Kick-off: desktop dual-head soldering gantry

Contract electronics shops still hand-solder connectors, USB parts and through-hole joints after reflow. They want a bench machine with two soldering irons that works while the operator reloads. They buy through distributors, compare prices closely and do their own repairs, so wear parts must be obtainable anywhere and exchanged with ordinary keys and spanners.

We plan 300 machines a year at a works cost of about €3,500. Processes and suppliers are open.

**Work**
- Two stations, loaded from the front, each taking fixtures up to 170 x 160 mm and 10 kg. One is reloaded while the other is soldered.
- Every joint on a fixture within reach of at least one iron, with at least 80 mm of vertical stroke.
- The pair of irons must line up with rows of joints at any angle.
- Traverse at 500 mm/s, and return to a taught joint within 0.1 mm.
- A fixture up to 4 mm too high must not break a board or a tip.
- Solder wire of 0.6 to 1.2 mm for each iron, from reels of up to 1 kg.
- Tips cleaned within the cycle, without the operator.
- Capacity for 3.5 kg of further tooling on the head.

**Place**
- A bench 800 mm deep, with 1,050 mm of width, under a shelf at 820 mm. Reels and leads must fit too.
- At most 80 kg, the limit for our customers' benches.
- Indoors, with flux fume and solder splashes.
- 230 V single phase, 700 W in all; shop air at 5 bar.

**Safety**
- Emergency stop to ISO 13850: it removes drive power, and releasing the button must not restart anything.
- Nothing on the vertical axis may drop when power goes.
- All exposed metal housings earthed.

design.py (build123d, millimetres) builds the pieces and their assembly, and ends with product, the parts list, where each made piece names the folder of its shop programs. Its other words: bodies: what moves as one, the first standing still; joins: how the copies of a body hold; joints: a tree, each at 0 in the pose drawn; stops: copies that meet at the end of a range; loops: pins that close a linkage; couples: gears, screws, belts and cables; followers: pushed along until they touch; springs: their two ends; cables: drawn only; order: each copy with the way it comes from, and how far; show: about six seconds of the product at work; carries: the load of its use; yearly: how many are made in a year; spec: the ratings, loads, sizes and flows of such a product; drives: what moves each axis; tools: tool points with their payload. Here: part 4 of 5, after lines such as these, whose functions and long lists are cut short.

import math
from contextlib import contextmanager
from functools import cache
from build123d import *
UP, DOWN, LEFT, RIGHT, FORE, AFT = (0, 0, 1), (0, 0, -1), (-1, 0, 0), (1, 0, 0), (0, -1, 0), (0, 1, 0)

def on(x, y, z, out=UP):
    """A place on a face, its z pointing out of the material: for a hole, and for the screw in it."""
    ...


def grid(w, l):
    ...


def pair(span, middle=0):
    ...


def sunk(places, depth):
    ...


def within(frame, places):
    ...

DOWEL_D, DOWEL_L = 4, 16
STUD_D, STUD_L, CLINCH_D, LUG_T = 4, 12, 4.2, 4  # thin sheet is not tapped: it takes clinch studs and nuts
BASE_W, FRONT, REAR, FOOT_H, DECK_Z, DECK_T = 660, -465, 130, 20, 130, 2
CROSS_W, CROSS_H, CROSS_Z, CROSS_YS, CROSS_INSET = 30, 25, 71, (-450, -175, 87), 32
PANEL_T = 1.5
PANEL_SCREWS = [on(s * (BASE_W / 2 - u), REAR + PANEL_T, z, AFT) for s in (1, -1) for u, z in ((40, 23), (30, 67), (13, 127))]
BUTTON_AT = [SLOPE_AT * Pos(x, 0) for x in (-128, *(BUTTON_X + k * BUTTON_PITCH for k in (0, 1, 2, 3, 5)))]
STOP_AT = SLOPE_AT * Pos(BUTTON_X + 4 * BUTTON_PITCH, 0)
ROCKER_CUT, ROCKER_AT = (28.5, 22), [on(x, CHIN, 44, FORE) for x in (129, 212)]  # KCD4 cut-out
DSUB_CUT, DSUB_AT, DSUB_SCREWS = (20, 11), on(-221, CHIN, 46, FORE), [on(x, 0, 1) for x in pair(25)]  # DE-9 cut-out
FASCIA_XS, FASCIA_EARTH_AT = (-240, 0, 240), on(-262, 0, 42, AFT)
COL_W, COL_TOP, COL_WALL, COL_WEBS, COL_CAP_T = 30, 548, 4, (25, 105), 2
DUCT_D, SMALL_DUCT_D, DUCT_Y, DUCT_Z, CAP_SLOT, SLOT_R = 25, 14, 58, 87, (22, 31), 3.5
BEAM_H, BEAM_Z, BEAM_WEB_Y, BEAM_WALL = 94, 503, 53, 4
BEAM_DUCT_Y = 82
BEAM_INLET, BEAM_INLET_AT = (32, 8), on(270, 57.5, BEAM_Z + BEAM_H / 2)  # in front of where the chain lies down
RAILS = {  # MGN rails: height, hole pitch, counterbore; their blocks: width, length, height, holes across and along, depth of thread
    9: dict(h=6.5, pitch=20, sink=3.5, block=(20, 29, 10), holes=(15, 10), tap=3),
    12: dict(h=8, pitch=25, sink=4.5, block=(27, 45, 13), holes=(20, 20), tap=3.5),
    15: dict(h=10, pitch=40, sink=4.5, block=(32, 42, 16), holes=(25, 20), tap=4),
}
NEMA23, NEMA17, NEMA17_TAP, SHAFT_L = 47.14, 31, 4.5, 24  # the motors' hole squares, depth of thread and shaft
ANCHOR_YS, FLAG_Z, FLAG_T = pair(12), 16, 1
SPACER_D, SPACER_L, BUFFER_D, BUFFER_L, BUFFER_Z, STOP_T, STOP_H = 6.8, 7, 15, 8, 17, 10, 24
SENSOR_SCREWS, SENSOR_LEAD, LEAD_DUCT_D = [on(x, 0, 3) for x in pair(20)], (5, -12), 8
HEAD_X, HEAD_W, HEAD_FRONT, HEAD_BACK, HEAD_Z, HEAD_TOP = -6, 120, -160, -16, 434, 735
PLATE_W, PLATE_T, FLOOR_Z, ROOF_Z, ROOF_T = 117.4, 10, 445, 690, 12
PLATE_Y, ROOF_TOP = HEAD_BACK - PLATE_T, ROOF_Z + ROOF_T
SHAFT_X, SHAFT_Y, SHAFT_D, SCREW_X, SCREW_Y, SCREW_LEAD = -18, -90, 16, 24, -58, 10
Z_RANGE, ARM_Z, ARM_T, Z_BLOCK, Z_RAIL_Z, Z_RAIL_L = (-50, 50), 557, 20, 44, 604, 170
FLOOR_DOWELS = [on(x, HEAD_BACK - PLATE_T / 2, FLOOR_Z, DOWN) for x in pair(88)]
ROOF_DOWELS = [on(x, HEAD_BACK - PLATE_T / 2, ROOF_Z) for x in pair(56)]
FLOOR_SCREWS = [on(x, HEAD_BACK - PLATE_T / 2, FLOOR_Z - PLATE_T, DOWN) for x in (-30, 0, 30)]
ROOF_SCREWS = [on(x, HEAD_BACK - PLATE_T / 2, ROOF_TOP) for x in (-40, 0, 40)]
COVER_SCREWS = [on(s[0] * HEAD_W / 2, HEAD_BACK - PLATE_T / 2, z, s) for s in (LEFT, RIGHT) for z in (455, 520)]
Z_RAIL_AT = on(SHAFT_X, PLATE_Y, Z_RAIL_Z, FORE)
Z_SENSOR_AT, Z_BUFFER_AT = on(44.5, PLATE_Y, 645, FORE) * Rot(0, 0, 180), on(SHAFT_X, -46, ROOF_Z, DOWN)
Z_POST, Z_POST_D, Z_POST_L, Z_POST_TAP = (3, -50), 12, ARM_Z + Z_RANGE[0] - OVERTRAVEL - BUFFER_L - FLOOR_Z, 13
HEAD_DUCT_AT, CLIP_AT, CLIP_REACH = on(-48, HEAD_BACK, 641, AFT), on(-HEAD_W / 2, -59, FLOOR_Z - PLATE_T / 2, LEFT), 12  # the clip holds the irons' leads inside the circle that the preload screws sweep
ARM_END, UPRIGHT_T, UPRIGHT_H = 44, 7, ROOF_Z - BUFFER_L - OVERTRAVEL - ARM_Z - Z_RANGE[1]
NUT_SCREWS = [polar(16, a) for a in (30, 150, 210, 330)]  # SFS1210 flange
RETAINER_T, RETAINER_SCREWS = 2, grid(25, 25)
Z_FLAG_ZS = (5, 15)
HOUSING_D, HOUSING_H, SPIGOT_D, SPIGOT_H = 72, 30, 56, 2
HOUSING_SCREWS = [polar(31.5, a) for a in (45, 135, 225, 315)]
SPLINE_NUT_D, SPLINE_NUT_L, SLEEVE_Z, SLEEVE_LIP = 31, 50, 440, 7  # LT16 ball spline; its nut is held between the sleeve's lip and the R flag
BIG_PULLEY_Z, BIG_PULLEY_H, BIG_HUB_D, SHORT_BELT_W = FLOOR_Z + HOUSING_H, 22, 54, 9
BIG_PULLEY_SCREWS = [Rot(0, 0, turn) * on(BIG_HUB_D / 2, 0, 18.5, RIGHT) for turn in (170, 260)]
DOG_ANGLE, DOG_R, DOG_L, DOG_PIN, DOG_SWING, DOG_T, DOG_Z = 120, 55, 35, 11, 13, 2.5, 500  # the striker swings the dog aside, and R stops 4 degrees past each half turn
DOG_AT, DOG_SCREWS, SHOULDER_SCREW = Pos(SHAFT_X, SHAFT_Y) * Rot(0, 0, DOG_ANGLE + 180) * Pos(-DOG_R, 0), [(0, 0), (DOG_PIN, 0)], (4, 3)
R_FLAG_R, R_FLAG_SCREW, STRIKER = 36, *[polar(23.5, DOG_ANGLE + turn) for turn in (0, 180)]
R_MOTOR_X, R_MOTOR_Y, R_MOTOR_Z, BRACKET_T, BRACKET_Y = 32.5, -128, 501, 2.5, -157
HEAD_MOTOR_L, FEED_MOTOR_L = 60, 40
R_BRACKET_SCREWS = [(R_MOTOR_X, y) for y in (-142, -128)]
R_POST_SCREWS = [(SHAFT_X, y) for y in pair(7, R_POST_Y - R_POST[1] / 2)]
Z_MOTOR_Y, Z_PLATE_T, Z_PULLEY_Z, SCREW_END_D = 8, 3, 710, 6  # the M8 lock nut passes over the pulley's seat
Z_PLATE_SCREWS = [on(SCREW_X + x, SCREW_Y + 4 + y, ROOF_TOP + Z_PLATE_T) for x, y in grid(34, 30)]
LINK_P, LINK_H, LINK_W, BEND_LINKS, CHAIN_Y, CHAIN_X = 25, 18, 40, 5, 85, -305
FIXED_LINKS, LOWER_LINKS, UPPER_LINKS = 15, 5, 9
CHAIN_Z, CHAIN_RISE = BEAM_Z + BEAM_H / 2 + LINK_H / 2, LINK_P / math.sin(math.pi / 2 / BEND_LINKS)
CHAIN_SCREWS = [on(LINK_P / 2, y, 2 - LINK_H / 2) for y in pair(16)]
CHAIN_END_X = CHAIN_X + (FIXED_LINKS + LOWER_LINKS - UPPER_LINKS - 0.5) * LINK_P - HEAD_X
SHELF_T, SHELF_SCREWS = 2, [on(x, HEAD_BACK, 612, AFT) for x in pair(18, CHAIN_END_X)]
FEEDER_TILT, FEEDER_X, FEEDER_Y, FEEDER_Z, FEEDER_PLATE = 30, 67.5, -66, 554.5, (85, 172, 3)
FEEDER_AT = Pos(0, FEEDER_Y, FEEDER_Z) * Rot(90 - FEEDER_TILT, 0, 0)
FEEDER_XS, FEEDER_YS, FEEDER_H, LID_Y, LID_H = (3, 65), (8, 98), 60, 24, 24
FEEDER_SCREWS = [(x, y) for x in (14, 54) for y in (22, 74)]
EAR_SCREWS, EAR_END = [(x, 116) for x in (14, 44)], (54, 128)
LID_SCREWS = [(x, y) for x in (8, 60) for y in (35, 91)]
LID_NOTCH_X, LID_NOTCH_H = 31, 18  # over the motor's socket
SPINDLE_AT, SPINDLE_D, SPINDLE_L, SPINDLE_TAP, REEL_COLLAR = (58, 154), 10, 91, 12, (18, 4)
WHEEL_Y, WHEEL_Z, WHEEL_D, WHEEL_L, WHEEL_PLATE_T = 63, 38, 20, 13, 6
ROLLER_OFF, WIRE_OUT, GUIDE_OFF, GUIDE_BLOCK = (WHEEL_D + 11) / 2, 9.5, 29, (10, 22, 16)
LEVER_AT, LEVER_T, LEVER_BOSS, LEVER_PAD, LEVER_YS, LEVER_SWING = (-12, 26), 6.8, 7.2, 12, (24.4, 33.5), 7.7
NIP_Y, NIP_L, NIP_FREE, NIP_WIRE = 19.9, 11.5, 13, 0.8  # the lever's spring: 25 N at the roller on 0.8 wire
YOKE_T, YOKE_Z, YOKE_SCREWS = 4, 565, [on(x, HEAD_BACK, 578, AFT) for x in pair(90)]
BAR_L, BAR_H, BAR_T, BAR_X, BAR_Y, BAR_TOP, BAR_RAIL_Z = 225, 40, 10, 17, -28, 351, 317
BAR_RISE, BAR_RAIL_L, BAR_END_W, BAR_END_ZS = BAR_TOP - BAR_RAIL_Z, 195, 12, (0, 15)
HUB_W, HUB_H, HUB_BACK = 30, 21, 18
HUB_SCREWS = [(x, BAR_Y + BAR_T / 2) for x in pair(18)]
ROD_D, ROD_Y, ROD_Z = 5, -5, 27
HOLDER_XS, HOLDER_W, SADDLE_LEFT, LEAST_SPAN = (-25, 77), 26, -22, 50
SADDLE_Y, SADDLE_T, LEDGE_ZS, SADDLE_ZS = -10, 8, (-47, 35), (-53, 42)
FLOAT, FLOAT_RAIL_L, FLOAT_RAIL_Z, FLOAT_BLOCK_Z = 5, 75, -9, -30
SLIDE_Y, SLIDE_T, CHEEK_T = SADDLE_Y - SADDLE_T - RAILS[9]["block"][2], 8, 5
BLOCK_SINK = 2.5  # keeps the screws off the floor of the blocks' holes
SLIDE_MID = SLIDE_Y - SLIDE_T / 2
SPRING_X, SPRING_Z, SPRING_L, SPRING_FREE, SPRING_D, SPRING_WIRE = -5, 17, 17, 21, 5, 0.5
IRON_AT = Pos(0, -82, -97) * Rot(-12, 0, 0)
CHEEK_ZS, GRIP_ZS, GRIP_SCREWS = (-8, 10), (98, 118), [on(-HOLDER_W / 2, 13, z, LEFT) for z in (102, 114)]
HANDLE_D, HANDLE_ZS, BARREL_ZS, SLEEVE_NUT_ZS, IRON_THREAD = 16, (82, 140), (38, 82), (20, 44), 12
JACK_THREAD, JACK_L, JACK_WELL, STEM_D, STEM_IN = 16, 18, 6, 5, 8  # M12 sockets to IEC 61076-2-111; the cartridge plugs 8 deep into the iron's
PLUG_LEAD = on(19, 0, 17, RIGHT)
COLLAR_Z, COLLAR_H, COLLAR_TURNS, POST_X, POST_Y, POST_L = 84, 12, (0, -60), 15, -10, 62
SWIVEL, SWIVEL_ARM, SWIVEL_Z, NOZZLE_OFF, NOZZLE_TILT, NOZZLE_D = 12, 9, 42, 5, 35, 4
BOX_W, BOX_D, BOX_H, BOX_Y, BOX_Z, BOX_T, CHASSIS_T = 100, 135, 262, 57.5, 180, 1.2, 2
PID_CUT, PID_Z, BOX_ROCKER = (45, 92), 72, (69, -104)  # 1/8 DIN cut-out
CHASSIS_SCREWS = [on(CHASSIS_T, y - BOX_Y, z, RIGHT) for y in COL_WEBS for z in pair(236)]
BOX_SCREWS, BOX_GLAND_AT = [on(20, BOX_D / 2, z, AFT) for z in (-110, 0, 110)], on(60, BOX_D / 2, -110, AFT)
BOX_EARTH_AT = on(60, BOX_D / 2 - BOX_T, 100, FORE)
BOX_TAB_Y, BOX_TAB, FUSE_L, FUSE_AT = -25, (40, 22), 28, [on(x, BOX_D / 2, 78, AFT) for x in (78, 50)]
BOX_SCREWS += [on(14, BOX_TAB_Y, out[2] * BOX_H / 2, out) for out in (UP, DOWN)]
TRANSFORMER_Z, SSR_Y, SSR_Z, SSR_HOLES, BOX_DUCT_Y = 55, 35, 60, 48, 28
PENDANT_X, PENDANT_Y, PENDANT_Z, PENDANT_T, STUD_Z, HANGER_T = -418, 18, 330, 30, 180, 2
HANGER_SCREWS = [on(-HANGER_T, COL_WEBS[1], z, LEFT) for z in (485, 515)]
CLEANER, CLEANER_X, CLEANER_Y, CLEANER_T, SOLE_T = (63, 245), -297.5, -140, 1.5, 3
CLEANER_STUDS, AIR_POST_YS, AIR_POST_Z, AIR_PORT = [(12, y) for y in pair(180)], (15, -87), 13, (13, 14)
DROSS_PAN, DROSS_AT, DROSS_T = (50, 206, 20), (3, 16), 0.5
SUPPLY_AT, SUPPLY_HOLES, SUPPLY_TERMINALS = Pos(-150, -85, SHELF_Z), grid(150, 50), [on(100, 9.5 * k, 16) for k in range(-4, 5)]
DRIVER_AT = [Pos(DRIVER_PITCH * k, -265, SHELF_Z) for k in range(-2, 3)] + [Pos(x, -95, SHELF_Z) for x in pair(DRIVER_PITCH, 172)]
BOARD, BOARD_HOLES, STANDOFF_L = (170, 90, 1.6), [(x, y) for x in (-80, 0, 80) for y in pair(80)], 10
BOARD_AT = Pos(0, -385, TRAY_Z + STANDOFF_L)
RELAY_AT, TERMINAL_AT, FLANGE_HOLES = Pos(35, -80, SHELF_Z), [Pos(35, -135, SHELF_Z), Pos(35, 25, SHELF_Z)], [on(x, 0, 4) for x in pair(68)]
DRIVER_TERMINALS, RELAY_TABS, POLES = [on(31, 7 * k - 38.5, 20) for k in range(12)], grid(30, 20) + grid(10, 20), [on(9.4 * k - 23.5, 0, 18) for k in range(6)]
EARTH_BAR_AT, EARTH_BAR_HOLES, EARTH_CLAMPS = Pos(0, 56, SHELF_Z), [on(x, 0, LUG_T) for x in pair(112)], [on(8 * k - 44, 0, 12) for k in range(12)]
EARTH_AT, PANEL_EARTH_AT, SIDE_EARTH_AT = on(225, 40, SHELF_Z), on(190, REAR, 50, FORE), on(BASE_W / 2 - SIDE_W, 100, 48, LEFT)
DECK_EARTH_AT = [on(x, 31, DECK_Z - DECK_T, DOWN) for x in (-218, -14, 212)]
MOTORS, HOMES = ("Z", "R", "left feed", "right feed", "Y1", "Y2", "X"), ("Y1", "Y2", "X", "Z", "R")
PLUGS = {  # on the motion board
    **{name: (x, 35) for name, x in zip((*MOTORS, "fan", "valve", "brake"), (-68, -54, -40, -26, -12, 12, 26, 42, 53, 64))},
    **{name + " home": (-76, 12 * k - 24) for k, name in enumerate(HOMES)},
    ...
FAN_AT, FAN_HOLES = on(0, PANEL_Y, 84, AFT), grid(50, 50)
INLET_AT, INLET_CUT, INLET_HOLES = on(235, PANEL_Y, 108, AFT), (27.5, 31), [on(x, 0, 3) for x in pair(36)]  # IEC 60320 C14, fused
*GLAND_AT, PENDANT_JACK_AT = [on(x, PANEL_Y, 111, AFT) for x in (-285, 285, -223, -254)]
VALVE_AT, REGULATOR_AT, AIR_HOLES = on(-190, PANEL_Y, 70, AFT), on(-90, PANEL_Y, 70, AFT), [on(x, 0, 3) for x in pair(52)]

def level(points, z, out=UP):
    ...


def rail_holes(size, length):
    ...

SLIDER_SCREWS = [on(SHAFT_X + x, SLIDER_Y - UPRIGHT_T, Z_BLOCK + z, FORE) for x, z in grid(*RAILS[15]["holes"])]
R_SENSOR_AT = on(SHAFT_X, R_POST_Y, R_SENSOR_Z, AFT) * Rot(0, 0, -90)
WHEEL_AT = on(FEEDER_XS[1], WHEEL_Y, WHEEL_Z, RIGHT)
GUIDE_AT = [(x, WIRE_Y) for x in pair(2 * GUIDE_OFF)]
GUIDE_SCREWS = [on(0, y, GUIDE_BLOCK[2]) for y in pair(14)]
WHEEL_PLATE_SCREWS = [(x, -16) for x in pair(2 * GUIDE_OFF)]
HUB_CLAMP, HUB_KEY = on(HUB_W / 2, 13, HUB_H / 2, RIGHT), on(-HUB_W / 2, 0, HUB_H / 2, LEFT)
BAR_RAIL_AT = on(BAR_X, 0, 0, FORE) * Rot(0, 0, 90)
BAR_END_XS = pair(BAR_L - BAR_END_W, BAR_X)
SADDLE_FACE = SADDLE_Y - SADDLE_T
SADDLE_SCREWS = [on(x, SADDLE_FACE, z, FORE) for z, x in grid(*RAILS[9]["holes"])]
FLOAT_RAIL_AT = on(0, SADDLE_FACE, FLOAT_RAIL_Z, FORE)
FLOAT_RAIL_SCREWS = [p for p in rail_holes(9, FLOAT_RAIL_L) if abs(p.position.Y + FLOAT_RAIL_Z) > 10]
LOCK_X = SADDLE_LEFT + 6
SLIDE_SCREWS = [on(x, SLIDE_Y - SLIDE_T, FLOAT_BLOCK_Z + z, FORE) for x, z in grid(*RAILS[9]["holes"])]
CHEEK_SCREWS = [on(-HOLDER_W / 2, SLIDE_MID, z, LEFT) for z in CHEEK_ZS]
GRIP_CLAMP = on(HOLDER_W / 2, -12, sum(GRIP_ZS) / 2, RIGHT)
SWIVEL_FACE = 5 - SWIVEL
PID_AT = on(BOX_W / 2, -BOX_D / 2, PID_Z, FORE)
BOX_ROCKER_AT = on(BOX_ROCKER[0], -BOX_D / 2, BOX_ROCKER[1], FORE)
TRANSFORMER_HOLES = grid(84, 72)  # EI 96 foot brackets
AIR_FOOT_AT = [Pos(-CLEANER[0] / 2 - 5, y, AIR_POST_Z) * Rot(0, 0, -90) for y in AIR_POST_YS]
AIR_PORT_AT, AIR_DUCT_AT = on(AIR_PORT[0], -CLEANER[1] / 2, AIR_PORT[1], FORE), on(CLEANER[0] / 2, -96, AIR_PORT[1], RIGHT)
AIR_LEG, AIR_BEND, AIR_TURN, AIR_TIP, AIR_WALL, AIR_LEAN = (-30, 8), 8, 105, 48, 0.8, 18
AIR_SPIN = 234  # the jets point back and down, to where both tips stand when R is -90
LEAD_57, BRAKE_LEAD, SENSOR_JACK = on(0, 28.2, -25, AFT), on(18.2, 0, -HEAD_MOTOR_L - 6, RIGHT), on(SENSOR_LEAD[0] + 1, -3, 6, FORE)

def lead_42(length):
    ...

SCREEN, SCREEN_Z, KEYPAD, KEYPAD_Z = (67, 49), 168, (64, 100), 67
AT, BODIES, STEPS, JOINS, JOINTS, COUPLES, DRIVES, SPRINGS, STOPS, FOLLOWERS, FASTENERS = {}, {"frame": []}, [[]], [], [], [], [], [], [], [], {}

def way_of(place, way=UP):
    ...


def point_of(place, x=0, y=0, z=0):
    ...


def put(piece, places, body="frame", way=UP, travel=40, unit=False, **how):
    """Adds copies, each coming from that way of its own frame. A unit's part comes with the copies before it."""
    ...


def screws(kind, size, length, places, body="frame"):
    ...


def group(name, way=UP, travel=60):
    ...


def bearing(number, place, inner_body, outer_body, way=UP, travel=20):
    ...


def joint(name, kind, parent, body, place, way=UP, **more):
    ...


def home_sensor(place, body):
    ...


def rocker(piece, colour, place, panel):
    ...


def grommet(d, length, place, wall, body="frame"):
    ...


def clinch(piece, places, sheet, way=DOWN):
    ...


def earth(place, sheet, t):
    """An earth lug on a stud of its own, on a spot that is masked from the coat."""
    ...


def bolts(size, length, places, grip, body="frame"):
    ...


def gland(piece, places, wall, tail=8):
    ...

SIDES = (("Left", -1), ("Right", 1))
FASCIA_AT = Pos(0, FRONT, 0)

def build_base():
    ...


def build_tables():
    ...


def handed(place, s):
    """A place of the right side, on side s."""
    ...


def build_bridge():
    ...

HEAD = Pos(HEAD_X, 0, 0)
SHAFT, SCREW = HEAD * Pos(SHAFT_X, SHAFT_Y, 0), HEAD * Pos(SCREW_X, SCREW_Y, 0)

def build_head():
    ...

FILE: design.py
def build_head_drives():
    up = lambda z: Pos(0, 0, z)
    under, arm_top = FLOOR_Z - PLATE_T, ARM_Z + ARM_T
    back = put("Head plate", HEAD, "head", FORE)
    grommet(SMALL_DUCT_D, PLATE_T, HEAD * HEAD_DUCT_AT, back, "head")
    JOINS.extend([pin, back, "press"] for pin in put("Dowel", within(HEAD, sunk(FLOOR_DOWELS + ROOF_DOWELS, DOWEL_L / 2)), "head"))  # they put spline and screw in line with the rail
    put("Z rail", HEAD * Z_RAIL_AT, "head")
    screws("Cap", 3, 12, within(HEAD * Z_RAIL_AT, sunk(rail_holes(15, Z_RAIL_L), -5.5)), "head")
    put("MGN15 block", HEAD * on(SHAFT_X, PLATE_Y, ARM_Z + Z_BLOCK, FORE), "slider", AFT, 130)
    home_sensor(HEAD * Z_SENSOR_AT, "head")

    # R: a belt turns the sleeve, and the spline nut in it turns the shaft
    with group("R drive", DOWN, 160):
        floor = put("Head floor", HEAD, "head")
        tail = bearing("688", SCREW * up(FLOOR_Z - 5), "ball screw", "head")
        put("Z stop post", HEAD * Pos(*Z_POST, FLOOR_Z), "head")
        screws("Cap", 4, 12, HEAD * on(*Z_POST, under + 4.5, DOWN), "head")
        put("Rubber buffer", HEAD * Pos(*Z_POST, FLOOR_Z + Z_POST_L), "head")
        put("Spline housing", SHAFT * up(FLOOR_Z), "head")
        screws("Cap", 4, 12, within(SHAFT, level(HOUSING_SCREWS, under + 4.5, DOWN)), "head")
        with group("sleeve"):
            sleeve = put("Spline sleeve", SHAFT * up(SLEEVE_Z), "sleeve")
            rings = [bearing("6808", SHAFT * up(FLOOR_Z - SPIGOT_H), "sleeve", "head", travel=60)]
            put("Sleeve spacer", SHAFT * up(FLOOR_Z - SPIGOT_H + 7), "sleeve", travel=60)
            put("Housing spacer", SHAFT * up(FLOOR_Z - SPIGOT_H + 7), "head", travel=60)
            rings.append(bearing("6808", SHAFT * up(BIG_PULLEY_Z - 7), "sleeve", "head", travel=60))
        JOINS.extend([inner, sleeve, "press"] for inner, _ in rings)
        put("Sleeve retainer", SHAFT * up(BIG_PULLEY_Z), "head")
        screws("Button", 3, 6, within(SHAFT, level(HOUSING_SCREWS, BIG_PULLEY_Z + RETAINER_T)), "head")
        big = put("R pulley", SHAFT * up(BIG_PULLEY_Z), "sleeve")
        screws("Set", 3, 6, within(SHAFT * up(BIG_PULLEY_Z), sunk(BIG_PULLEY_SCREWS, 1)), "sleeve")
        with group("spline", travel=160):
            nut = put("Spline nut", SHAFT * up(SLEEVE_Z + SLEEVE_LIP), "sleeve")
            shaft = put("Spline shaft", SHAFT, "crossbar", unit=True)
            JOINS.append([put("Spline key", AT["Spline nut"][0], "sleeve", RIGHT), nut, "press"])
        put("R flag", SHAFT * up(BIG_PULLEY_Z + BIG_PULLEY_H), "sleeve", travel=100)
        screws("Button", 3, 6, SHAFT * on(*R_FLAG_SCREW, BIG_PULLEY_Z + BIG_PULLEY_H + FLAG_T), "sleeve")
        striker = screws("Cap", 4, 10, SHAFT * on(*STRIKER, BIG_PULLEY_Z + BIG_PULLEY_H + FLAG_T), "sleeve")
        put("Dog post", HEAD * DOG_AT, "head")
        screws("Cap", 3, 10, within(HEAD * DOG_AT, level(DOG_SCREWS, under + 5.5, DOWN)), "head")
        dog = put("Stop dog", HEAD * DOG_AT * up(DOG_Z), "dog")
        _, limit = put("Shoulder screw", within(HEAD * DOG_AT, level(DOG_SCREWS, DOG_Z)), "head")
        with group("R sensor", FORE):
            put("Sensor post", HEAD, "head")
            home_sensor(HEAD * R_SENSOR_AT, "head")
        screws("Cap", 3, 10, within(HEAD, level(R_POST_SCREWS, under + 5.5, DOWN)), "head")
        r_motor = HEAD * on(R_MOTOR_X, R_MOTOR_Y, R_MOTOR_Z, DOWN)
        with group("R motor", RIGHT):
            put("R motor bracket", HEAD * Pos(R_MOTOR_X, 0), "head")
            r_by = [put("R stepper motor", r_motor * Rot(0, 0, 90), "head", DOWN), put("R stepper rotor", r_motor, "R rotor", unit=True)]
            screws("Button", 3, 6, within(r_motor, level(grid(NEMA17, NEMA17), BRACKET_T)), "head")
            small = put("R motor pulley", r_motor * up(3), "R rotor", path=[[0, 0, -22], [0, 40, 0]])
            screws("Set", 3, 4, r_motor * on(6, 0, 6.5, RIGHT), "R rotor")
        screws("Cap", 4, 16, within(HEAD, level(R_BRACKET_SCREWS, under + 4.5, DOWN)), "head")
        put("Lock nut M4", within(HEAD, level(R_BRACKET_SCREWS, FLOOR_Z + BRACKET_T)), "head", travel=10)
        heading = math.degrees(math.atan2(R_MOTOR_Y - SHAFT_Y, R_MOTOR_X - SHAFT_X)) - 90
        r_belt = put("R belt", SHAFT * up(BIG_PULLEY_Z + 5.5) * Rot(0, 0, heading), "head", in_place="threaded")  # endless: it goes on with the small pulley
    screws("Cap", 4, 16, within(HEAD, sunk(FLOOR_SCREWS, 4.5)), "head")

    # Z: the ball screw lifts the slider, which carries the shaft in two bearings
    with group("slider", travel=140):
        slider = put("Z slider", HEAD * up(ARM_Z), "slider")
        rings = [bearing("6901", SHAFT * up(arm_top - z), "crossbar", "slider") for z in (12, 6)]
        put("Shaft retainer", SHAFT * up(arm_top), "slider")
        screws("Button", 3, 8, within(SHAFT, level(RETAINER_SCREWS, arm_top + RETAINER_T)), "slider")
        put("Z flag", HEAD * Pos(ARM_END, 0, ARM_Z), "slider", RIGHT)
        screws("Button", 3, 6, [HEAD * on(ARM_END + FLAG_T, SCREW_Y, ARM_Z + z, RIGHT) for z in Z_FLAG_ZS], "slider")
    JOINS.extend([outer, slider, "press"] for _, outer in rings)
    screws("Cap", 3, 10, within(HEAD * up(ARM_Z), SLIDER_SCREWS), "slider")
    put("Shaft nut", SHAFT * up(arm_top), "crossbar")  # with it off, the slider lifts from the shaft and the R belt can be changed
    ball_nut = put("Ball nut", SCREW * up(arm_top), "slider", travel=260)
    ball_screw = put("Ball screw", SCREW, "ball screw", unit=True)
    screws("Cap", 4, 20, within(SCREW, level(NUT_SCREWS, arm_top + 10)), "slider")
    with group("roof"):
        roof = put("Head roof", HEAD, "head")
        put("Rubber buffer", HEAD * Z_BUFFER_AT, "head")
    screws("Cap", 4, 16, within(HEAD, sunk(ROOF_SCREWS, 4.5)), "head")
    rings = [bearing("688", SCREW * up(ROOF_TOP - z), "ball screw", "head", travel=40) for z in (10, 5)]
    JOINS.extend([outer, plate, "press"] for (_, outer), plate in zip([tail, *rings], (floor, roof, roof)))  # the nut clamps the upper inner rings; the screw floats in the lower bearing
    z_motor = HEAD * on(SCREW_X, Z_MOTOR_Y, ROOF_TOP)
    with group("Z motor", travel=110):
        put("Z motor plate", SCREW * up(ROOF_TOP), "head")
        z_by = [put("Z stepper motor", z_motor * Rot(0, 0, 90), "head", DOWN), put("Z stepper rotor", z_motor, "Z rotor", unit=True)]
        screws("Button", 3, 6, within(z_motor, level(grid(NEMA17, NEMA17), Z_PLATE_T)), "head")
        driver = put("Motor pulley", z_motor * up(Z_PULLEY_Z - ROOF_TOP), "Z rotor")
        screws("Set", 3, 4, z_motor * on(6, 0, Z_PULLEY_Z - ROOF_TOP + 3.5, RIGHT), "Z rotor")
    screws("Cap", 4, 12, within(HEAD, Z_PLATE_SCREWS), "head")
    put("Screw spacer", SCREW * up(ROOF_TOP), "ball screw")
    put("Screw nut", SCREW * up(ROOF_TOP + Z_PLATE_T + 0.5), "ball screw")
    driven = put("Screw pulley", SCREW * up(Z_PULLEY_Z), "ball screw")
    screws("Set", 3, 4, SCREW * on(SCREW_END_D / 2 + 3.5, 0, Z_PULLEY_Z + 3.5, RIGHT), "ball screw")
    z_belt = put("Z belt", SCREW * up(Z_PULLEY_Z + 8.5), "head", in_place="threaded")  # endless: it goes on with the screw's pulley

    joint("Z", "slide", "head", "slider", SHAFT * up(ARM_Z), range=list(Z_RANGE))  # the tips land on a bare table at -48; the buffer meets at -51, before their float ends
    joint("R", "hinge", "slider", "crossbar", SHAFT * up(arm_top - 6), range=[-180, 180])
    for name, place in (("ball screw", SCREW * up(ROOF_Z)), ("Z rotor", z_motor), ("sleeve", SHAFT * up(FLOOR_Z)), ("R rotor", Pos(r_motor.position))):
        joint(name, "hinge", "head", name, place)
    joint("dog", "hinge", "head", "dog", HEAD * DOG_AT * up(DOG_Z + DOG_T / 2), range=[-DOG_SWING, DOG_SWING])
    STOPS.extend({"joint": "dog", "at": turn, "between": [dog, limit]} for turn in (-DOG_SWING, DOG_SWING))
    FOLLOWERS.append({"joint": "dog", "between": [dog, striker], "pushed": True})
    COUPLES.extend([{"follows": "ball screw", "drive": "Z", "ratio": -360 / SCREW_LEAD, "between": [ball_screw, ball_nut], "unit": True},
                    {"follows": "Z rotor", "drive": "ball screw", "between": [driver, driven], "belt": z_belt},
                    {"follows": "sleeve", "drive": "R", "ratio": 1, "between": [nut, shaft]},  # no gearing: the spline's balls key the two together
                    {"follows": "R rotor", "drive": "sleeve", "between": [small, big], "belt": r_belt}])
    DRIVES.extend([{"joint": "Z", "by": z_by, "rated": 150, "peak": 390, "speed": 250, "brake": True}, {"joint": "R", "by": r_by, "rated": 1.3, "peak": 2.4, "speed": 300}])


def feeder_frames(s):
    """A feeder's plate and its wheel plate."""
    plate = HEAD * FEEDER_AT * Pos(s * FEEDER_X, 0)
    return plate, plate * handed(WHEEL_AT, s) * Rot(0, 0, 90 - 90 * s)


def wire_guide(feed, place, out, inlet):
    mouth = place * on(out[0] * GUIDE_BLOCK[0] / 2, 0, WIRE_OUT, out)
    with group(f"{feed} {'inlet' if inlet else 'outlet'}", way_of(place)):
        guide = put("Wire guide", place, "head")
        put("Inlet nose" if inlet else "Tube fitting", mouth, "head")
        if not inlet:
            put("Outlet nose", mouth * on(0, 0, -GUIDE_BLOCK[0], DOWN), "head")
    screws("Cap", 3, 20, within(place, GUIDE_SCREWS), "head")
    return guide


def build_feeders():
    put("Feeder yoke", HEAD, "head", AFT)
    screws("Cap", 5, 12, within(HEAD, sunk(YOKE_SCREWS, -YOKE_T)), "head")
    for side, s in SIDES:
        plate, wheels = feeder_frames(s)
        face, feed, lever, roller = wheels * Pos(0, 0, WHEEL_PLATE_T), *(f"{side.lower()} {name}" for name in ("feed", "lever", "roller"))
        seat_at = face * on(-GUIDE_OFF, NIP_Y, LEVER_PAD / 2, AFT)
        at = lambda points, z, out=UP: [plate * on(s * x, y, z, out) for x, y in points]
        with group(feed + "er", way_of(plate)):
            put("Feeder plate", plate * Pos(0, 0, -FEEDER_PLATE[2] / 2) * Rot(0, 90 - 90 * s, 0), "head", (0, 0, s))
            put("Reel collar", at([SPINDLE_AT], 0), "head")
            put("Reel spindle", at([SPINDLE_AT], REEL_COLLAR[1]), "head")
            screws("Cap", 5, 16, at([SPINDLE_AT], -FEEDER_PLATE[2], DOWN), "head")
            put(f"{side} feeder body", plate, "head")
            screws("Cap", 4, 10, at(FEEDER_SCREWS, -FEEDER_PLATE[2], DOWN), "head")
            with group(feed, (s, 0, 0)):
                put("Wheel plate", wheels, "head")
                by = [put("Feed stepper motor", wheels, "head", DOWN), put("Feed stepper rotor", wheels, feed, unit=True)]
                screws("Button", 3, 10, within(face, level(grid(NEMA17, NEMA17), 0)), "head")
                wheel = put("Feed wheel", face * Pos(0, 0, 1), feed)
                screws("Set", 3, 4, face * on(6, 0, 4.5, RIGHT), feed)
                guide, _ = [wire_guide(feed, face * Pos(*p), out, inlet=out[0] == s) for p, out in zip(GUIDE_AT, (LEFT, RIGHT))]
                spring = put("Lever spring", seat_at, "head")
                arm = put("Pinch lever", face * Pos(0, 0, 0.1), lever, AFT)
                put("Bearing spacer", face * Pos(*LEVER_AT), "head")
                screws("Cap", 5, 12, face * Pos(*LEVER_AT, SPACER_L), "head")
                _, outer = bearing("685", face * Pos(0, ROLLER_OFF, LEVER_BOSS + 0.1), lever, roller)
                screws("Cap", 5, 10, face * Pos(0, ROLLER_OFF, LEVER_BOSS + 5.1), lever)
            screws("Cap", 3, 12, within(face, level(WHEEL_PLATE_SCREWS, 0)), "head")
            put(f"{side} feeder lid", plate * Pos(0, 0, FEEDER_H), "head")
            screws("Button", 3, 30, at(LID_SCREWS, FEEDER_H + LID_H), "head")
        screws("Button", 4, 8, at(EAR_SCREWS, 0), "head")
        joint(feed, "hinge", "head", feed, face)
        joint(lever, "hinge", "head", lever, face * Pos(*LEVER_AT, SPACER_L / 2), range=[0, LEVER_SWING])
        joint(roller, "hinge", lever, roller, face * Pos(0, ROLLER_OFF, WIRE_OUT))
        STOPS.append({"joint": lever, "at": LEVER_SWING, "between": [arm, guide]})
        SPRINGS.append({"copy": spring, "from": ["head", point_of(seat_at)], "to": [lever, point_of(seat_at, z=NIP_L)]})
        COUPLES.append({"follows": roller, "drive": feed, "between": [outer, wheel], "friction": True})  # at work the solder wire runs between them
        DRIVES.append({"joint": feed, "by": by, "rated": 0.2, "peak": 0.4, "speed": 300})


MOVING_LINKS = LOWER_LINKS + BEND_LINKS + UPPER_LINKS


def chain_headings(shift):
    """The heading of each rolling link with the head shifted along X. The pins lie on two straights and a half circle."""
    r = CHAIN_RISE / 2

    def track(s, centre):
        turn = min(max((s - centre) / r, 0), math.pi)
        return min(s, centre) + r * math.sin(turn) - max(s - centre - math.pi * r, 0), r - r * math.cos(turn)

    def root(f, low, high):
        for _ in range(26):
            middle = (low + high) / 2
            low, high = (low, middle) if f(middle) > 0 else (middle, high)
        return low

    def pins(centre):
        runs = [0]
        for _ in range(MOVING_LINKS):
            last = track(runs[-1], centre)
            runs.append(root(lambda s: math.dist(track(s, centre), last) - LINK_P, runs[-1] + LINK_P, runs[-1] + LINK_P + 1))
        return [track(s, centre) for s in runs]

    found = pins(root(lambda centre: pins(centre)[-1][0] - (LOWER_LINKS - UPPER_LINKS) * LINK_P - shift, *pair(4, LOWER_LINKS * LINK_P + shift / 2)))
    return [round(abs(math.degrees(math.atan2(b[1] - a[1], b[0] - a[0]))), 3) for a, b in zip(found, found[1:])]


@cache
def chain_bends(shift):
    headings = chain_headings(shift)
    return [b - a for a, b in zip([0] + headings, headings)]


LINKS = []  # body and place of each link, from the fixed end


def build_chain():
    put("Chain bracket", HEAD, "head", AFT)
    screws("Cap", 4, 10, within(HEAD, sunk(SHELF_SCREWS, -SHELF_T)), "head")
    bodies = ["frame"] * FIXED_LINKS + [f"chain {k + 1}" for k in range(MOVING_LINKS)] + ["head"]
    pin = (CHAIN_X, CHAIN_Y, CHAIN_Z)
    for body, heading in zip(bodies, [0] * FIXED_LINKS + chain_headings(0) + [180]):
        LINKS.append((body, Pos(*pin) * Rot(0, -heading, 0)))
        pin = point_of(LINKS[-1][1], LINK_P)
    fixed, moving = LINKS[0][1], LINKS[-1][1] * Rot(180, 0, 0)
    put("Chain end link", fixed)  # the cables are tied to both end links
    screws("Button", 3, 6, within(fixed, CHAIN_SCREWS))
    put("Chain end link", moving, "head")
    bolts(3, 10, within(moving, CHAIN_SCREWS), 2 + SHELF_T, "head")
    for body, place in LINKS[1:-1]:
        put("Chain link", place, body, in_place="opened")  # the links snap together; those that never lift from the beam stand with the frame
    for k, bend in enumerate(chain_bends(0), FIXED_LINKS):
        joint(bodies[k], "hinge", bodies[k - 1], *LINKS[k], FORE, range=[math.floor(-bend), math.ceil(180 / BEND_LINKS - bend) + 1], limp=True)


def build_cover():
    with group("head cover", travel=320):
        JOINS.append([put("Head cover", HEAD, "head"), put("Head lid", HEAD, "head"), "weld"])  # TIG, ground flush
    put("Cable clip", HEAD * CLIP_AT, "head")
    screws("Button", 3, 8, within(HEAD, COVER_SCREWS + sunk([CLIP_AT], -1.5)), "head")


def swivel(place, tilt, piece, body, spin=0):
    """A swivel block on a post, with its nozzle block and nozzle. Gives the nozzle's copy."""
    pivot = place * Pos(SWIVEL_ARM, 10) * Rot(0, tilt, 0)
    put("Swivel block", place, body)
    screws("Set", 3, 4, place * on(0, -ROD_D / 2 - 4, 0, FORE), body)
    put("Nozzle block", pivot, body, AFT)
    screws("Cap", 3, 20, place * on(SWIVEL_ARM, SWIVEL_FACE, 0, FORE), body)
    nozzle = put(piece, pivot * Pos(NOZZLE_OFF, 0) * Rot(0, 0, spin), body, travel=55)
    screws("Set", 3, 4, pivot * on(NOZZLE_OFF + NOZZLE_D / 2 + 4, 0, 0, RIGHT), body)
    return nozzle


BAR = SHAFT * Pos(0, BAR_Y, BAR_RAIL_Z)
IRONS = [BAR * Pos(x, 0) * IRON_AT for x in HOLDER_XS]


def round_plug(name, place, body="frame"):
    put(f"{name} plug", place, body)
    put(f"{name} plug nut", place, body, unit=True)


def build_iron(iron, turn, body):
    top = iron * Pos(0, 0, HANDLE_ZS[1])
    with group(body, way_of(iron), 130):
        put("Iron handle", iron, body)
        put("Iron socket", top, body)
        put("Heater", iron, body, DOWN, 70)
        put("Cartridge stem", iron, body, unit=True)
        put("Iron barrel", iron, body, DOWN, 80)
        put("Soldering tip", iron, body, DOWN)
        put("Sleeve nut", iron, body, DOWN, 50)
        round_plug("Iron", top, body)
    screws("Cap", 4, 20, iron * GRIP_CLAMP * Pos(0, 0, -4), body)
    collar = iron * Rot(0, 0, turn)
    with group(body + " nozzle", way_of(iron, DOWN), 110):
        put("Nozzle collar", collar * Pos(0, 0, COLLAR_Z), body)
        put("Nozzle post", collar * Pos(POST_X, POST_Y, COLLAR_Z + COLLAR_H - POST_L), body, DOWN)
        screws("Set", 3, 4, collar * on(POST_X, POST_Y - ROD_D / 2 - 4, COLLAR_Z + COLLAR_H / 2, FORE), body)
    screws("Set", 3, 4, collar * on(0, -HANDLE_D / 2 - 4, COLLAR_Z + COLLAR_H / 2, FORE), body)
    with group(body + " swivel", way_of(iron, DOWN)):
        swivel(collar * Pos(POST_X, POST_Y, SWIVEL_Z), NOZZLE_TILT, "Wire nozzle", body)


def build_crossbar():
    hub = SHAFT * Pos(0, 0, BAR_TOP)
    ends = pair(BAR_L - 2 * BAR_END_W, BAR_X)
    with group("crossbar", DOWN, 30):
        put("Crossbar", BAR, "crossbar")
        clamp = put("Hub", hub, "crossbar")
        screws("Cap", 4, 20, within(hub, level(HUB_SCREWS, HUB_H - 9)), "crossbar")
        put("Crossbar rail", BAR * BAR_RAIL_AT, "crossbar")
        screws("Cap", 3, 8, within(BAR * BAR_RAIL_AT, sunk(rail_holes(9, BAR_RAIL_L)[::3], -3)), "crossbar")
        for (side, s), x, iron, turn in zip(SIDES, HOLDER_XS, IRONS, COLLAR_TURNS):
            here, holder, body = BAR * Pos(x, 0), f"{side.lower()} holder", f"{side.lower()} iron"
            with group(holder, (s, 0, 0), 110):
                saddle = put("Holder saddle", here, holder)
                put("MGN9 block", here * on(0, 0, 0, FORE) * Rot(0, 0, 90), holder, DOWN)
                screws("Button", 3, 8, within(here, sunk(SADDLE_SCREWS, BLOCK_SINK)), holder)
                put("Float rail", here * FLOAT_RAIL_AT, holder)
                runner = put("Float block", here * on(0, SADDLE_FACE, FLOAT_BLOCK_Z, FORE), body, unit=True)
                for place in within(here * FLOAT_RAIL_AT, sunk(FLOAT_RAIL_SCREWS, -3)):
                    screws("Cap", 3, 8, place, holder)
                    if place.position.Z < BAR_RAIL_Z:
                        STEPS[-1][-1]["aside"] = {runner: [0, 0, 35]}
                with group(body + " slide", FORE):
                    slide = put("Holder slide", here, body)
                    spring = put("Holder spring", here * Pos(SPRING_X, SLIDE_MID, SPRING_Z), body)
                screws("Button", 3, 8, within(here, sunk(SLIDE_SCREWS, BLOCK_SINK)), body)
                put("Lock nut M5", here * Pos(SPRING_X, SLIDE_MID, SADDLE_ZS[1]), holder)
                put("Preload screw", here * Pos(SPRING_X, SLIDE_MID, SPRING_Z + SPRING_L), holder)
                put("Holder cheek", here, body, LEFT)
                grip = put("Iron clamp", iron, body, RIGHT)
                screws("Button", 4, 12, sunk(within(here, CHEEK_SCREWS) + within(iron, GRIP_SCREWS), -CHEEK_T), body)
                build_iron(iron, turn, body)
            JOINS.append([grip, f"Iron handle-{len(AT['Iron handle'])}", "clamp"])
            joint(body, "slide", holder, body, here * Pos(0, SLIDE_Y, FLOAT_BLOCK_Z), range=[0, FLOAT])
            STOPS.extend({"joint": body, "at": z, "between": [slide, saddle]} for z in (0, FLOAT))
            SPRINGS.append({"copy": spring, "from": [body, point_of(here, SPRING_X, SLIDE_MID, SPRING_Z)], "to": [holder, point_of(here, SPRING_X, SLIDE_MID, SPRING_Z + SPRING_L)]})
        stops = put("Rod holder", [BAR * Pos(x, 0) for x in BAR_END_XS], "crossbar", FORE)
        screws("Button", 3, 20, [BAR * on(x, -BAR_END_W, z, FORE) for x in BAR_END_XS for z in BAR_END_ZS], "crossbar")
        guide = put("Guide rod", BAR * on(BAR_X - BAR_L / 2, ROD_Y, ROD_Z, RIGHT), "crossbar", travel=BAR_L + 5)
        screws("Set", 3, 4, [BAR * on(x, ROD_Y - ROD_D / 2 - 4, ROD_Z, FORE) for x in BAR_END_XS], "crossbar")
        gap = HOLDER_XS[1] - HOLDER_XS[0] - LEAST_SPAN
        ranges = [ends[0] - SADDLE_LEFT - HOLDER_XS[0], gap], [-gap, ends[1] - RAILS[9]["block"][1] / 2 - HOLDER_XS[1]]
        for k, ((side, _), x) in enumerate(zip(SIDES, HOLDER_XS)):
            holder = f"{side.lower()} holder"
            lock = screws("Cap", 3, 16, BAR * on(x + LOCK_X, ROD_Y, ROD_Z + ROD_D / 2 + 16), holder)
            joint(holder, "slide", "crossbar", holder, BAR * Pos(x, 0), RIGHT, range=ranges[k], holds_by=[lock, guide])
            STOPS.append({"joint": holder, "at": ranges[k][k], "between": [("Holder saddle-1", "MGN9 block-2")[k], stops[k]]})
    screws("Set", 3, 4, hub * on(-SHAFT_D / 2 - 3, 0, HUB_H / 2, LEFT), "crossbar")
    screws("Cap", 4, 20, hub * HUB_CLAMP * Pos(0, 0, -6), "crossbar")
    JOINS.append([clamp, "Spline shaft-1", "clamp"])


BOXES = [Pos(s * (BASE_W / 2 + COL_W), BOX_Y, BOX_Z) for _, s in SIDES]


def build_controllers():
    for (side, s), box in zip(SIDES, BOXES):
        out = (s, 0, 0)
        transformer, relay = box * on(s * CHASSIS_T, 0, -TRANSFORMER_Z, out), box * on(s * CHASSIS_T, SSR_Y, SSR_Z, out)
        studs = within(transformer, level(TRANSFORMER_HOLES, 0)) + [relay * Pos(0, y) for y in pair(SSR_HOLES)]
        with group(f"{side.lower()} chassis", out):
            chassis = put("Controller chassis", box * Rot(0, 90 - 90 * s, 0), way=RIGHT)
            clinch("Clinch stud", sunk(studs, CHASSIS_T), chassis)
            clinch("Clinch nut", [box * handed(p, s) * on(0, 0, -BOX_T - CHASSIS_T, DOWN) for p in BOX_SCREWS], chassis, UP)
            earth(box * on(s * CHASSIS_T, 0, 0, out), chassis, CHASSIS_T)
        grommet(SMALL_DUCT_D, 5, box * on(s * CHASSIS_T, BOX_DUCT_Y, 0, out), chassis)
        screws("Button", 3, 8, [box * handed(p, s) for p in CHASSIS_SCREWS])
        put("Heater transformer", transformer)
        put("Heater relay", relay)
        put("Lock nut M4", sunk(studs, -LUG_T))
        with group(f"{side.lower()} hood", out, 110):
            hood = put(f"{side} controller hood", box)
            earth(box * handed(BOX_EARTH_AT, s), hood, BOX_T)
            JOINS.append([put("Temperature controller", box * handed(PID_AT, s), travel=80), hood, "snap"])
            rocker("Heater switch", "Heater", box * handed(BOX_ROCKER_AT, s) * Rot(0, 0, 90), hood)
            gland("Cable gland", [box * handed(BOX_GLAND_AT, s)], BOX_T)
            for piece, place in zip(("Transformer fuse", "Heater fuse"), FUSE_AT):
                gland(piece, [box * handed(place, s)], BOX_T, FUSE_L)
        screws("Button", 3, 6, [box * handed(p, s) for p in BOX_SCREWS])


PENDANT_AT = on(PENDANT_X, PENDANT_Y, PENDANT_Z, FORE)
CLEANER_AT, SPLITTER_AT = Pos(CLEANER_X, CLEANER_Y, DECK_Z + SOLE_T), Pos(-342, -233, 122) * Rot(0, 0, 90)


def build_cleaner():
    put("Cleaner sole", CLEANER_AT * Pos(0, 0, -SOLE_T))
    with group("cleaner"):
        tray = put("Cleaner tray", CLEANER_AT)
        clinch("Clinch stud", within(CLEANER_AT, level(CLEANER_STUDS, CLEANER_T, DOWN)), tray)
        grommet(LEAD_DUCT_D, 6, CLEANER_AT * AIR_DUCT_AT, tray)
        gland("Air bulkhead", [CLEANER_AT * AIR_PORT_AT], CLEANER_T)
        for k, foot in enumerate(within(CLEANER_AT, AIR_FOOT_AT), 1):
            put("Swivel block", foot, way=FORE)
            bolts(3, 20, [foot * on(SWIVEL_ARM, SWIVEL_FACE, 0, FORE)], SWIVEL + CLEANER_T)
            put("Nozzle post", foot * Pos(0, 0, -SWIVEL / 2))
            screws("Set", 3, 4, foot * on(0, -ROD_D / 2 - 4, 0, FORE))
            with group(f"air nozzle {k}"):
                nozzle = swivel(foot * Pos(0, 0, POST_L - SWIVEL) * Rot(0, 0, -90), -AIR_LEAN, "Air nozzle", "frame", AIR_SPIN)
                JOINS.append([put("Air union", AT["Air nozzle"][-1] * Pos(0, 0, AIR_LEG[0]), way=DOWN), nozzle, "press"])  # its collet and O-ring grip the tube
    put("Lock nut M4", within(CLEANER_AT, level(CLEANER_STUDS, -SOLE_T - DECK_T, DOWN)))


def build_fittings():
    column = Pos(-BASE_W / 2 - COL_W, 0, 0)
    hanger = put("Pendant hanger", column, way=LEFT)
    screws("Button", 3, 8, within(column, HANGER_SCREWS))
    JOINS.append([put("Pendant", PENDANT_AT, way=AFT), hanger, "rests"])
    put("Pendant screen", PENDANT_AT * Pos(0, SCREEN_Z), unit=True)
    put("Pendant keypad", PENDANT_AT * Pos(0, KEYPAD_Z), unit=True)
    JOINS.append([put("Dross pan", CLEANER_AT * Pos(*DROSS_AT, CLEANER_T), path=[[0, 0, 27], [0, -260, 0]]), "Cleaner tray-1", "rests"])
    put("Air splitter", SPLITTER_AT, way=AFT)
    with group("rear panel", AFT):
        earth(PANEL_EARTH_AT, put("Rear panel", Pos()), PANEL_T)
        put("Fan", FAN_AT * Pos(0, 0, -PANEL_T), way=DOWN)
        bolts(4, 25, within(FAN_AT, level(FAN_HOLES, 0)), PANEL_T + 15)
        for piece, place, pattern in (("Mains inlet", INLET_AT, INLET_HOLES), ("Air valve", VALVE_AT, AIR_HOLES), ("Air regulator", REGULATOR_AT, AIR_HOLES)):
            put(piece, place)
            bolts(3, 10, within(place, pattern), PANEL_T + 3)
        gland("Cable gland", GLAND_AT, PANEL_T)
        put("Pendant socket", PENDANT_JACK_AT * Rot(0, 0, -90))
        put("Socket nut", PENDANT_JACK_AT * on(0, 0, -PANEL_T, DOWN))
    screws("Button", 3, 8, PANEL_SCREWS)
    round_plug("Pendant", AT["Pendant socket"][0])


for stage in (build_base, build_tables, build_bridge, build_head, build_feeders, build_chain, build_cover, build_crossbar, build_controllers, build_fittings):
    stage()


# ---------------------------------------------------------------- Cables and tubes

CABLES = []
MAINS_D, HEAVY_D, MOTOR_D, WIRE_D, SIGNAL_D, TUBE_D, EARTH = 6, 5, 4, 3, 2.5, 4, "#8db82a plastic"


def laid(radius, *route, at=Pos()):
    """Points along straight runs whose corners are rounded. A name in the route says which body holds the corners after it."""
    body, bodies, points = "frame", [], []
    for item in route:
        if isinstance(item, str):
            body = item
        else:
            bodies.append(body)
            points.append((at * Pos(*item)).position)
    runs = [b - a for a, b in zip(points, points[1:])]
    ways = [run.normalized() for run in runs]
    halves = [0, *(math.radians(a.get_angle(b)) / 2 for a, b in zip(ways, ways[1:])), 0]
    room = [run.length / (math.tan(a) + math.tan(b) + 1e-9) for run, a, b in zip(runs, halves, halves[1:])]
    path = [(bodies[0], points[0], ways[0])]
    for k in range(1, len(runs)):
        r, a, b = min(radius, room[k - 1], room[k]), ways[k - 1], ways[k]
        leg, sag = r * math.tan(halves[k]), r / math.cos(halves[k]) - r
        middle = [(points[k] + (b - a).normalized() * sag, (a + b).normalized())] if halves[k] > 0.4 else []
        path += [(bodies[k], p, way) for p, way in [(points[k] - a * leg, a), *middle, (points[k] + b * leg, b)]]
    path.append((bodies[-1], points[-1], ways[-1]))
    kept = [path[0]] + [this for this, following in zip(path[1:], path[2:]) if (following[1] - this[1]).length > 2 < (this[1] - points[0]).length] + [path[-1]]
    return [[body, [round(c, 2) for c in p], [round(c, 3) for c in way]] for body, p, way in kept]


def cable(d, *route, finish="black rubber", radius=0, at=Pos(), then=()):
    CABLES.append({"d": d, "finish": finish, "through": laid(radius or 3.6 * d, *route, at=at) + list(then)})


def leaving(place, *heights):
    return [point_of(place, z=z) for z in heights]


def rise(point, z):
    """From a terminal straight up to a height."""
    return [point, (*point[:2], z)]


def drop(point, z):
    return rise(point, z)[::-1]


def plug(name):
    return point_of(BOARD_AT, *PLUGS[name], BOARD[2])

def driver_terminal(motor, k):
    return point_of(DRIVER_AT[MOTORS.index(motor)] * DRIVER_TERMINALS[k], z=1.5)


def supply_terminal(k):
    return point_of(SUPPLY_AT * SUPPLY_TERMINALS[k], z=2)


def pole(block_number, k, side):
    return point_of(TERMINAL_AT[block_number] * POLES[k], y=6 * side, z=-5)


def relay_tab(k):
    return point_of(RELAY_AT, *RELAY_TABS[k], 54)


def into(socket, length):
    """Straight into a lead's socket, down to its contacts."""
    return leaving(socket, length, 1)


def wire_earth():
    from_lug = lambda place, length: leaving(place * Pos(10, 0), LUG_T, length)
    bar_y, (left_deck, deck, right_deck) = EARTH_BAR_AT.position.Y, DECK_EARTH_AT
    for clamp, z, route in (  # one conductor to a clamp; clamps 4 and 6 take the earth cores of the boxes' mains leads
        (0, 48, [*from_lug(handed(SIDE_EARTH_AT, -1), 45), (-190, bar_y, 48)]),
        (1, 54, [*from_lug(FASCIA_AT * FASCIA_EARTH_AT, 70), (-264, -340, 42), (-264, 20, 42), (-230, bar_y, 54)]),
        (2, 60, [*from_lug(left_deck, 68), (-180, bar_y, 60)]),
        (3, 62, rise(supply_terminal(6), 62)),
        (5, 62, from_lug(deck, 40)),
        (7, 72, [point_of(INLET_AT, 8, 5, -22), (243, bar_y, 103), (200, bar_y, 72)]),
        (8, 66, [*from_lug(right_deck, 62), (190, bar_y, 66)]),
        (9, 60, [*from_lug(EARTH_AT, 40), (205, bar_y, 60)]),
        (10, 54, [*from_lug(PANEL_EARTH_AT, 45), (165, bar_y, 54)]),
        (11, 48, [*from_lug(SIDE_EARTH_AT, 45), (200, bar_y, 48)]),
    ):
        cable(WIRE_D, *route, *drop(point_of(EARTH_BAR_AT * EARTH_CLAMPS[clamp]), z), finish=EARTH)


def wire_stop():
    stop, reset = FASCIA_AT * STOP_AT, FASCIA_AT * BUTTON_AT[4]
    cable(MAINS_D, *rise(supply_terminal(2), 106), *drop(relay_tab(0), 106))
    cable(MAINS_D, *rise(relay_tab(2), 106), *drop(pole(0, 5, 1), 106))
    cable(WIRE_D, *rise(supply_terminal(4), 96), *drop(relay_tab(5), 96))
    cable(WIRE_D, *leaving(stop * Pos(4, 0), -33, -60), (228, -425, 56), (228, -340, 92), (40, -340, 92), (40, -220, 104), *drop(relay_tab(6), 104))
    cable(WIRE_D, *leaving(reset * Pos(4, 0), -30, -60), (178, -425, 56), (178, -332, 88), (66, -332, 88), (66, -220, 112), (66, -110, 112), *drop(relay_tab(3), 112))
    cable(WIRE_D, *rise(relay_tab(7), 116), (76, -110, 116), (76, -300, 106), *drop(plug("relay"), 106))
    cable(SIGNAL_D, *rise(pole(0, 4, 1), 50), (72, -160, 50), (60, -200, 50), (60, -330, 50), *drop(point_of(Pos(*plug("relay")), 3), 50))


def wire_base():
    green, red = [FASCIA_AT * place * Pos(0, 7, -20) for place in ROCKER_AT]
    to_rocker = lambda place, x, z: [(place.position.X + x, -370, z), (place.position.X + x, -425, 64), point_of(place, x)]
    cable(MAINS_D, *leaving(INLET_AT, -22, -150), *to_rocker(red, 8, 108))
    cable(MAINS_D, *rise(pole(1, 5, -1), 84), (60, -52, 84), (212, -52, 84), (212, -120, 104), *to_rocker(red, 0, 104))
    cable(MAINS_D, point_of(red, -8), (204, -425, 64), (137, -425, 64), point_of(green, 8))
    cable(MAINS_D, *rise(pole(1, 3, -1), 66), (100, -60, 66), (125, -120, 66), *to_rocker(green, -4, 66))
    cable(MAINS_D, *rise(pole(1, 0, -1), 72), *drop(supply_terminal(8), 72))
    cable(MOTOR_D, *rise(supply_terminal(0), 66), (-20, -200, 66), (60, -320, 70), *drop(plug("supply"), 70))
    for k, motor in enumerate(MOTORS):
        power, pulses, start = driver_terminal(motor, 6), driver_terminal(motor, 1), pole(0, min(k, 5), -1)
        if power[1] < CROSS_YS[1]:
            cable(MOTOR_D, *rise(start, 58), (power[0] / 2, -185, 58), (power[0] - 25, -210, 65), *drop(power, 65))
            cable(SIGNAL_D, *rise(plug(motor), 72 + 3 * k), *drop(pulses, 72 + 3 * k))
        else:
            cable(MOTOR_D, *rise(start, 10 * k + 10), *drop(power, 10 * k + 10))
            cable(SIGNAL_D, *rise(plug(motor), 60), (pulses[0], -200, 60), *drop(pulses, 60))
    cable(SIGNAL_D, *rise(plug("Z alarm"), 66), *drop(driver_terminal("Z", 3), 66))
    for motor, place in zip(("Y1", "Y2"), AT["Y stepper motor"]):
        start, x = driver_terminal(motor, 10), place.position.X
        way = [(x, start[1], 90), (x, -200, 66)] if x < 0 else [(x + 25, -104, 90), (x, -110, 67)]
        cable(HEAVY_D, *rise(start, 90), *way, *into(place * LEAD_57, 30))
    start, socket = driver_terminal("X", 10), AT["X stepper motor"][0] * LEAD_57
    cable(HEAVY_D, *rise(start, 68), (start[0], DUCT_Y, DUCT_Z - 5), (348, DUCT_Y, DUCT_Z - 5), (348, BEAM_DUCT_Y, BEAM_Z), *into(socket, 9))
    from_sensor = lambda k: [point_of(AT["Home sensor"][k] * SENSOR_JACK, z=1), *(point_of(AT["Home sensor"][k], *SENSOR_LEAD, z) for z in (SENSOR_JACK.position.Z, -28))]
    for k, name in enumerate(("Y1 home", "Y2 home")):
        cable(SIGNAL_D, *from_sensor(k), *drop(plug(name), 74))
    cable(SIGNAL_D, *from_sensor(2), (-339, 75, 498), (-339, DUCT_Y, DUCT_Z + 9), (-240, DUCT_Y, DUCT_Z + 9), (-240, -100, 102), (-240, -340, 102), (-200, -370, 88), *drop(plug("X home"), 88))
    fan = plug("fan")
    cable(SIGNAL_D, point_of(FAN_AT, -27, 18, -16.5), (-27, -150, 66), (fan[0], -300, 66), *drop(fan, 66))
    cable(WIRE_D, *leaving(VALVE_AT * Pos(0, -32), 22, 40), *leaving(GLAND_AT[2], 40, -420), (-205, -330, 91), *drop(plug("valve"), 91))
    for name, place, depth in [*((f"button {k}", place, 30) for k, place in enumerate(BUTTON_AT)), ("stop", STOP_AT * Pos(-4, 0), 33)]:
        cable(SIGNAL_D, *leaving(FASCIA_AT * place, -depth, -60), (place.position.X, -440, 58), *drop(plug(name), 58))
    cable(WIRE_D, point_of(FASCIA_AT * DSUB_AT, 0, 2, -10), (DSUB_AT.position.X, -445, 60), *drop(plug("serial"), 60))
    cable(MOTOR_D, *leaving(PENDANT_JACK_AT, -JACK_L, -440), (-230, -400, 80), *drop(plug("pendant"), 80))


def through_chain(y, z):
    """A cable's place in each link that rolls."""
    return [[body, point_of(place, LINK_P / 2, y, z), way_of(place, RIGHT)] for body, place in LINKS[FIXED_LINKS - 1:]]


def to_head(d, slot, start, end, hanging=()):
    """Up the left column, along its slot in the chain, and on in the head's frame."""
    y, z = slot
    exit_at = (CHAIN_Y + y, CHAIN_Z + CHAIN_RISE - z)
    cable(d, *start, (-349 - z, CHAIN_Y + y, CHAIN_Z + z), (CHAIN_X, CHAIN_Y + y, CHAIN_Z + z),
          then=through_chain(y, z) + laid(3.6 * d, "head", (CHAIN_END_X - 15, *exit_at), (end[0][0], *exit_at), *end, at=HEAD) + list(hanging))


def wire_head():
    def to_feeder(s):
        z = FEEDER_H + LID_NOTCH_H - 3
        return [point_of(FEEDER_AT, s * (FEEDER_X + x), y, z) for x, y, z in ((8, 178, -25), (8, 174, 15), (LID_NOTCH_X, 118, z), (LID_NOTCH_X, WHEEL_Y, z), (LID_NOTCH_X, WHEEL_Y, FEEDER_H))]

    over_drivers = lambda name, x: [*rise(plug(name), 84), (x, -325, 84), (x, -205, 66)]
    z_motor, r_motor = (HEAD.inverse() * AT[f"{name} stepper motor"][0] for name in "ZR")
    for d, (y, z), start, end in (
        (MOTOR_D, (-1, -3), rise(driver_terminal("Z", 10), 67), [(-82, 44, 650), (-20, 44, 650), *into(z_motor * lead_42(HEAD_MOTOR_L), 23)]),
        (MOTOR_D, (-7, -3), rise(driver_terminal("R", 10), 67), [(-76, 45, 643), (-48, 25, 644), (-48, R_MOTOR_Y, 644), *into(r_motor * lead_42(HEAD_MOTOR_L), 30)]),
        (WIRE_D, (-12, -3), over_drivers("brake", -160), [(-69, 50, 640), *into(z_motor * BRAKE_LEAD, 24)]),
        (MOTOR_D, (11, 3), rise(driver_terminal("left feed", 10), 67), [(-88, 72, 672), *to_feeder(-1)]),
        (MOTOR_D, (4, 3), rise(driver_terminal("right feed", 10), 67), [(-92, 60, 658), (74, 66, 664), *to_feeder(1)]),
        (SIGNAL_D, (-3, 3), over_drivers("Z home", -185), [(-86, 40, 637), (-51, 22, 639), (-51, -118, 639), (52, -118, 664), (52, -56, 664), *into(Z_SENSOR_AT * SENSOR_JACK, 16)]),
        (SIGNAL_D, (-9, 3), over_drivers("R home", -195), [(-74, 48, 637), (-45, 28, 639), (-45, -125, 639), *into(R_SENSOR_AT * SENSOR_JACK, 22)]),
    ):
        duct = (DUCT_Y + 0.7 * y, DUCT_Z - 1 - z)
        to_head(d, (y, z), [*start, (start[-1][0], -150 - y, 66), (-272 + y, -120 - y, 66), (-272 + y, *duct), (-349 - z, *duct)], end)


def wire_irons():
    slack = (  # both cables hang free in front of the shaft, with room for R and Z; their points go with the nearest body
        [(-52, -126, 372), (-6, -128, 374), (-4, -182, 377), (30, -208, 396), (62, -200, 390), (54, -168, 398), (4, -168, 412)],
        [(-44, -116, 378), (70, -116, 372), (122, -130, 362), (138, -152, 394), (118, -167, 422), (88, -167, 408)],
    )
    for k, ((side, s), box) in enumerate(zip(SIDES, BOXES)):
        inside = lambda *points: [point_of(box, s * x, y, z) for x, y, z in points]
        switch_x, switch_y, pid_y = BOX_ROCKER[0], 20 - BOX_D / 2, 70 - BOX_D / 2
        entry = box * handed(BOX_GLAND_AT, s)
        cable(MAINS_D, *rise(pole(1, 2 + k, 1), 80), (35 + 45 * s, 42, 80), (s * 235, 42, 80), (s * 285, 30, 111), *leaving(GLAND_AT[k], 55), *leaving(entry, 60, -40), *inside((switch_x, switch_y, -110)))
        cable(WIRE_D, *inside((60, BOX_D / 2 - 8, -106), (60, 42, -106), (92, 42, -100), (92, 42, 4), (30, 9, 0), (CHASSIS_T + LUG_T, 9, 0)), finish=EARTH)
        cable(WIRE_D, *inside((CHASSIS_T + LUG_T, 12, 0), (30, 12, 0), (75, 36, 30)), *leaving(box * handed(BOX_EARTH_AT, s) * Pos(10, 0), 30, LUG_T), finish=EARTH)
        primary, secondary = (box * handed(place, s) for place in FUSE_AT)
        cable(WIRE_D, *inside((switch_x - 5, switch_y, -112), (93, 5, -116), (93, 5, 76)), *leaving(primary * Pos(0, 2), -44, -FUSE_L))
        cable(WIRE_D, *leaving(primary * Pos(0, -2), -FUSE_L, -54), *inside((70, 13, 10), (45, -15, 10), (45, -15, -14)))
        cable(MOTOR_D, *inside((switch_x + 5, switch_y, -102), (92, 25, -102), (92, 25, 0), (60, 25, 40), (60, pid_y, 40)))
        cable(WIRE_D, *inside((54, 14, -14)), *leaving(secondary * Pos(0, -2), -54, -FUSE_L))
        cable(WIRE_D, *leaving(secondary * Pos(0, 2), -FUSE_L, -42), *inside((50, 21, 47), (CHASSIS_T + 26, 21, 47)))
        cable(WIRE_D, *inside((42, pid_y, 73), (42, 21, 73), (CHASSIS_T + 26, 21, 73)))
        start = inside((CHASSIS_T + 26, 49, 47), (52, 49, 47), (52, BOX_DUCT_Y, 0), (-16, BOX_DUCT_Y, 0))
        if s > 0:  # over the X motor, and along the inside of the beam
            start += [(350, 50, 562), *[(x, BEAM_INLET_AT.position.Y, z) for x, z in ((293, 562), (254, 539), (225, 539))], (150, BEAM_DUCT_Y + 4, BEAM_Z), (-346, BEAM_DUCT_Y + 4, BEAM_Z)]
        clip = point_of(CLIP_AT, 5.2 * k - 2.6 - CLIP_REACH, 0, 3.7)
        down = [(-104 + 6 * k, 28, 643), (-98 + 6 * k, 28, 557), (-90 + 6 * k, -24, 557), (-68, -34 + 6 * k, 500), (*clip[:2], 465), clip]
        x, y = clip[0] + HEAD_X, clip[1]
        hanging = laid(22, "head", (x, y, HEAD_Z - 1), "slider", (x - 4, y, 356), "crossbar", *slack[k], f"{side.lower()} iron", *leaving(AT["Iron plug"][k] * PLUG_LEAD, 16, 0))
        to_head(HEAVY_D, (11.5 - 6 * k, -3), start, down, hanging)
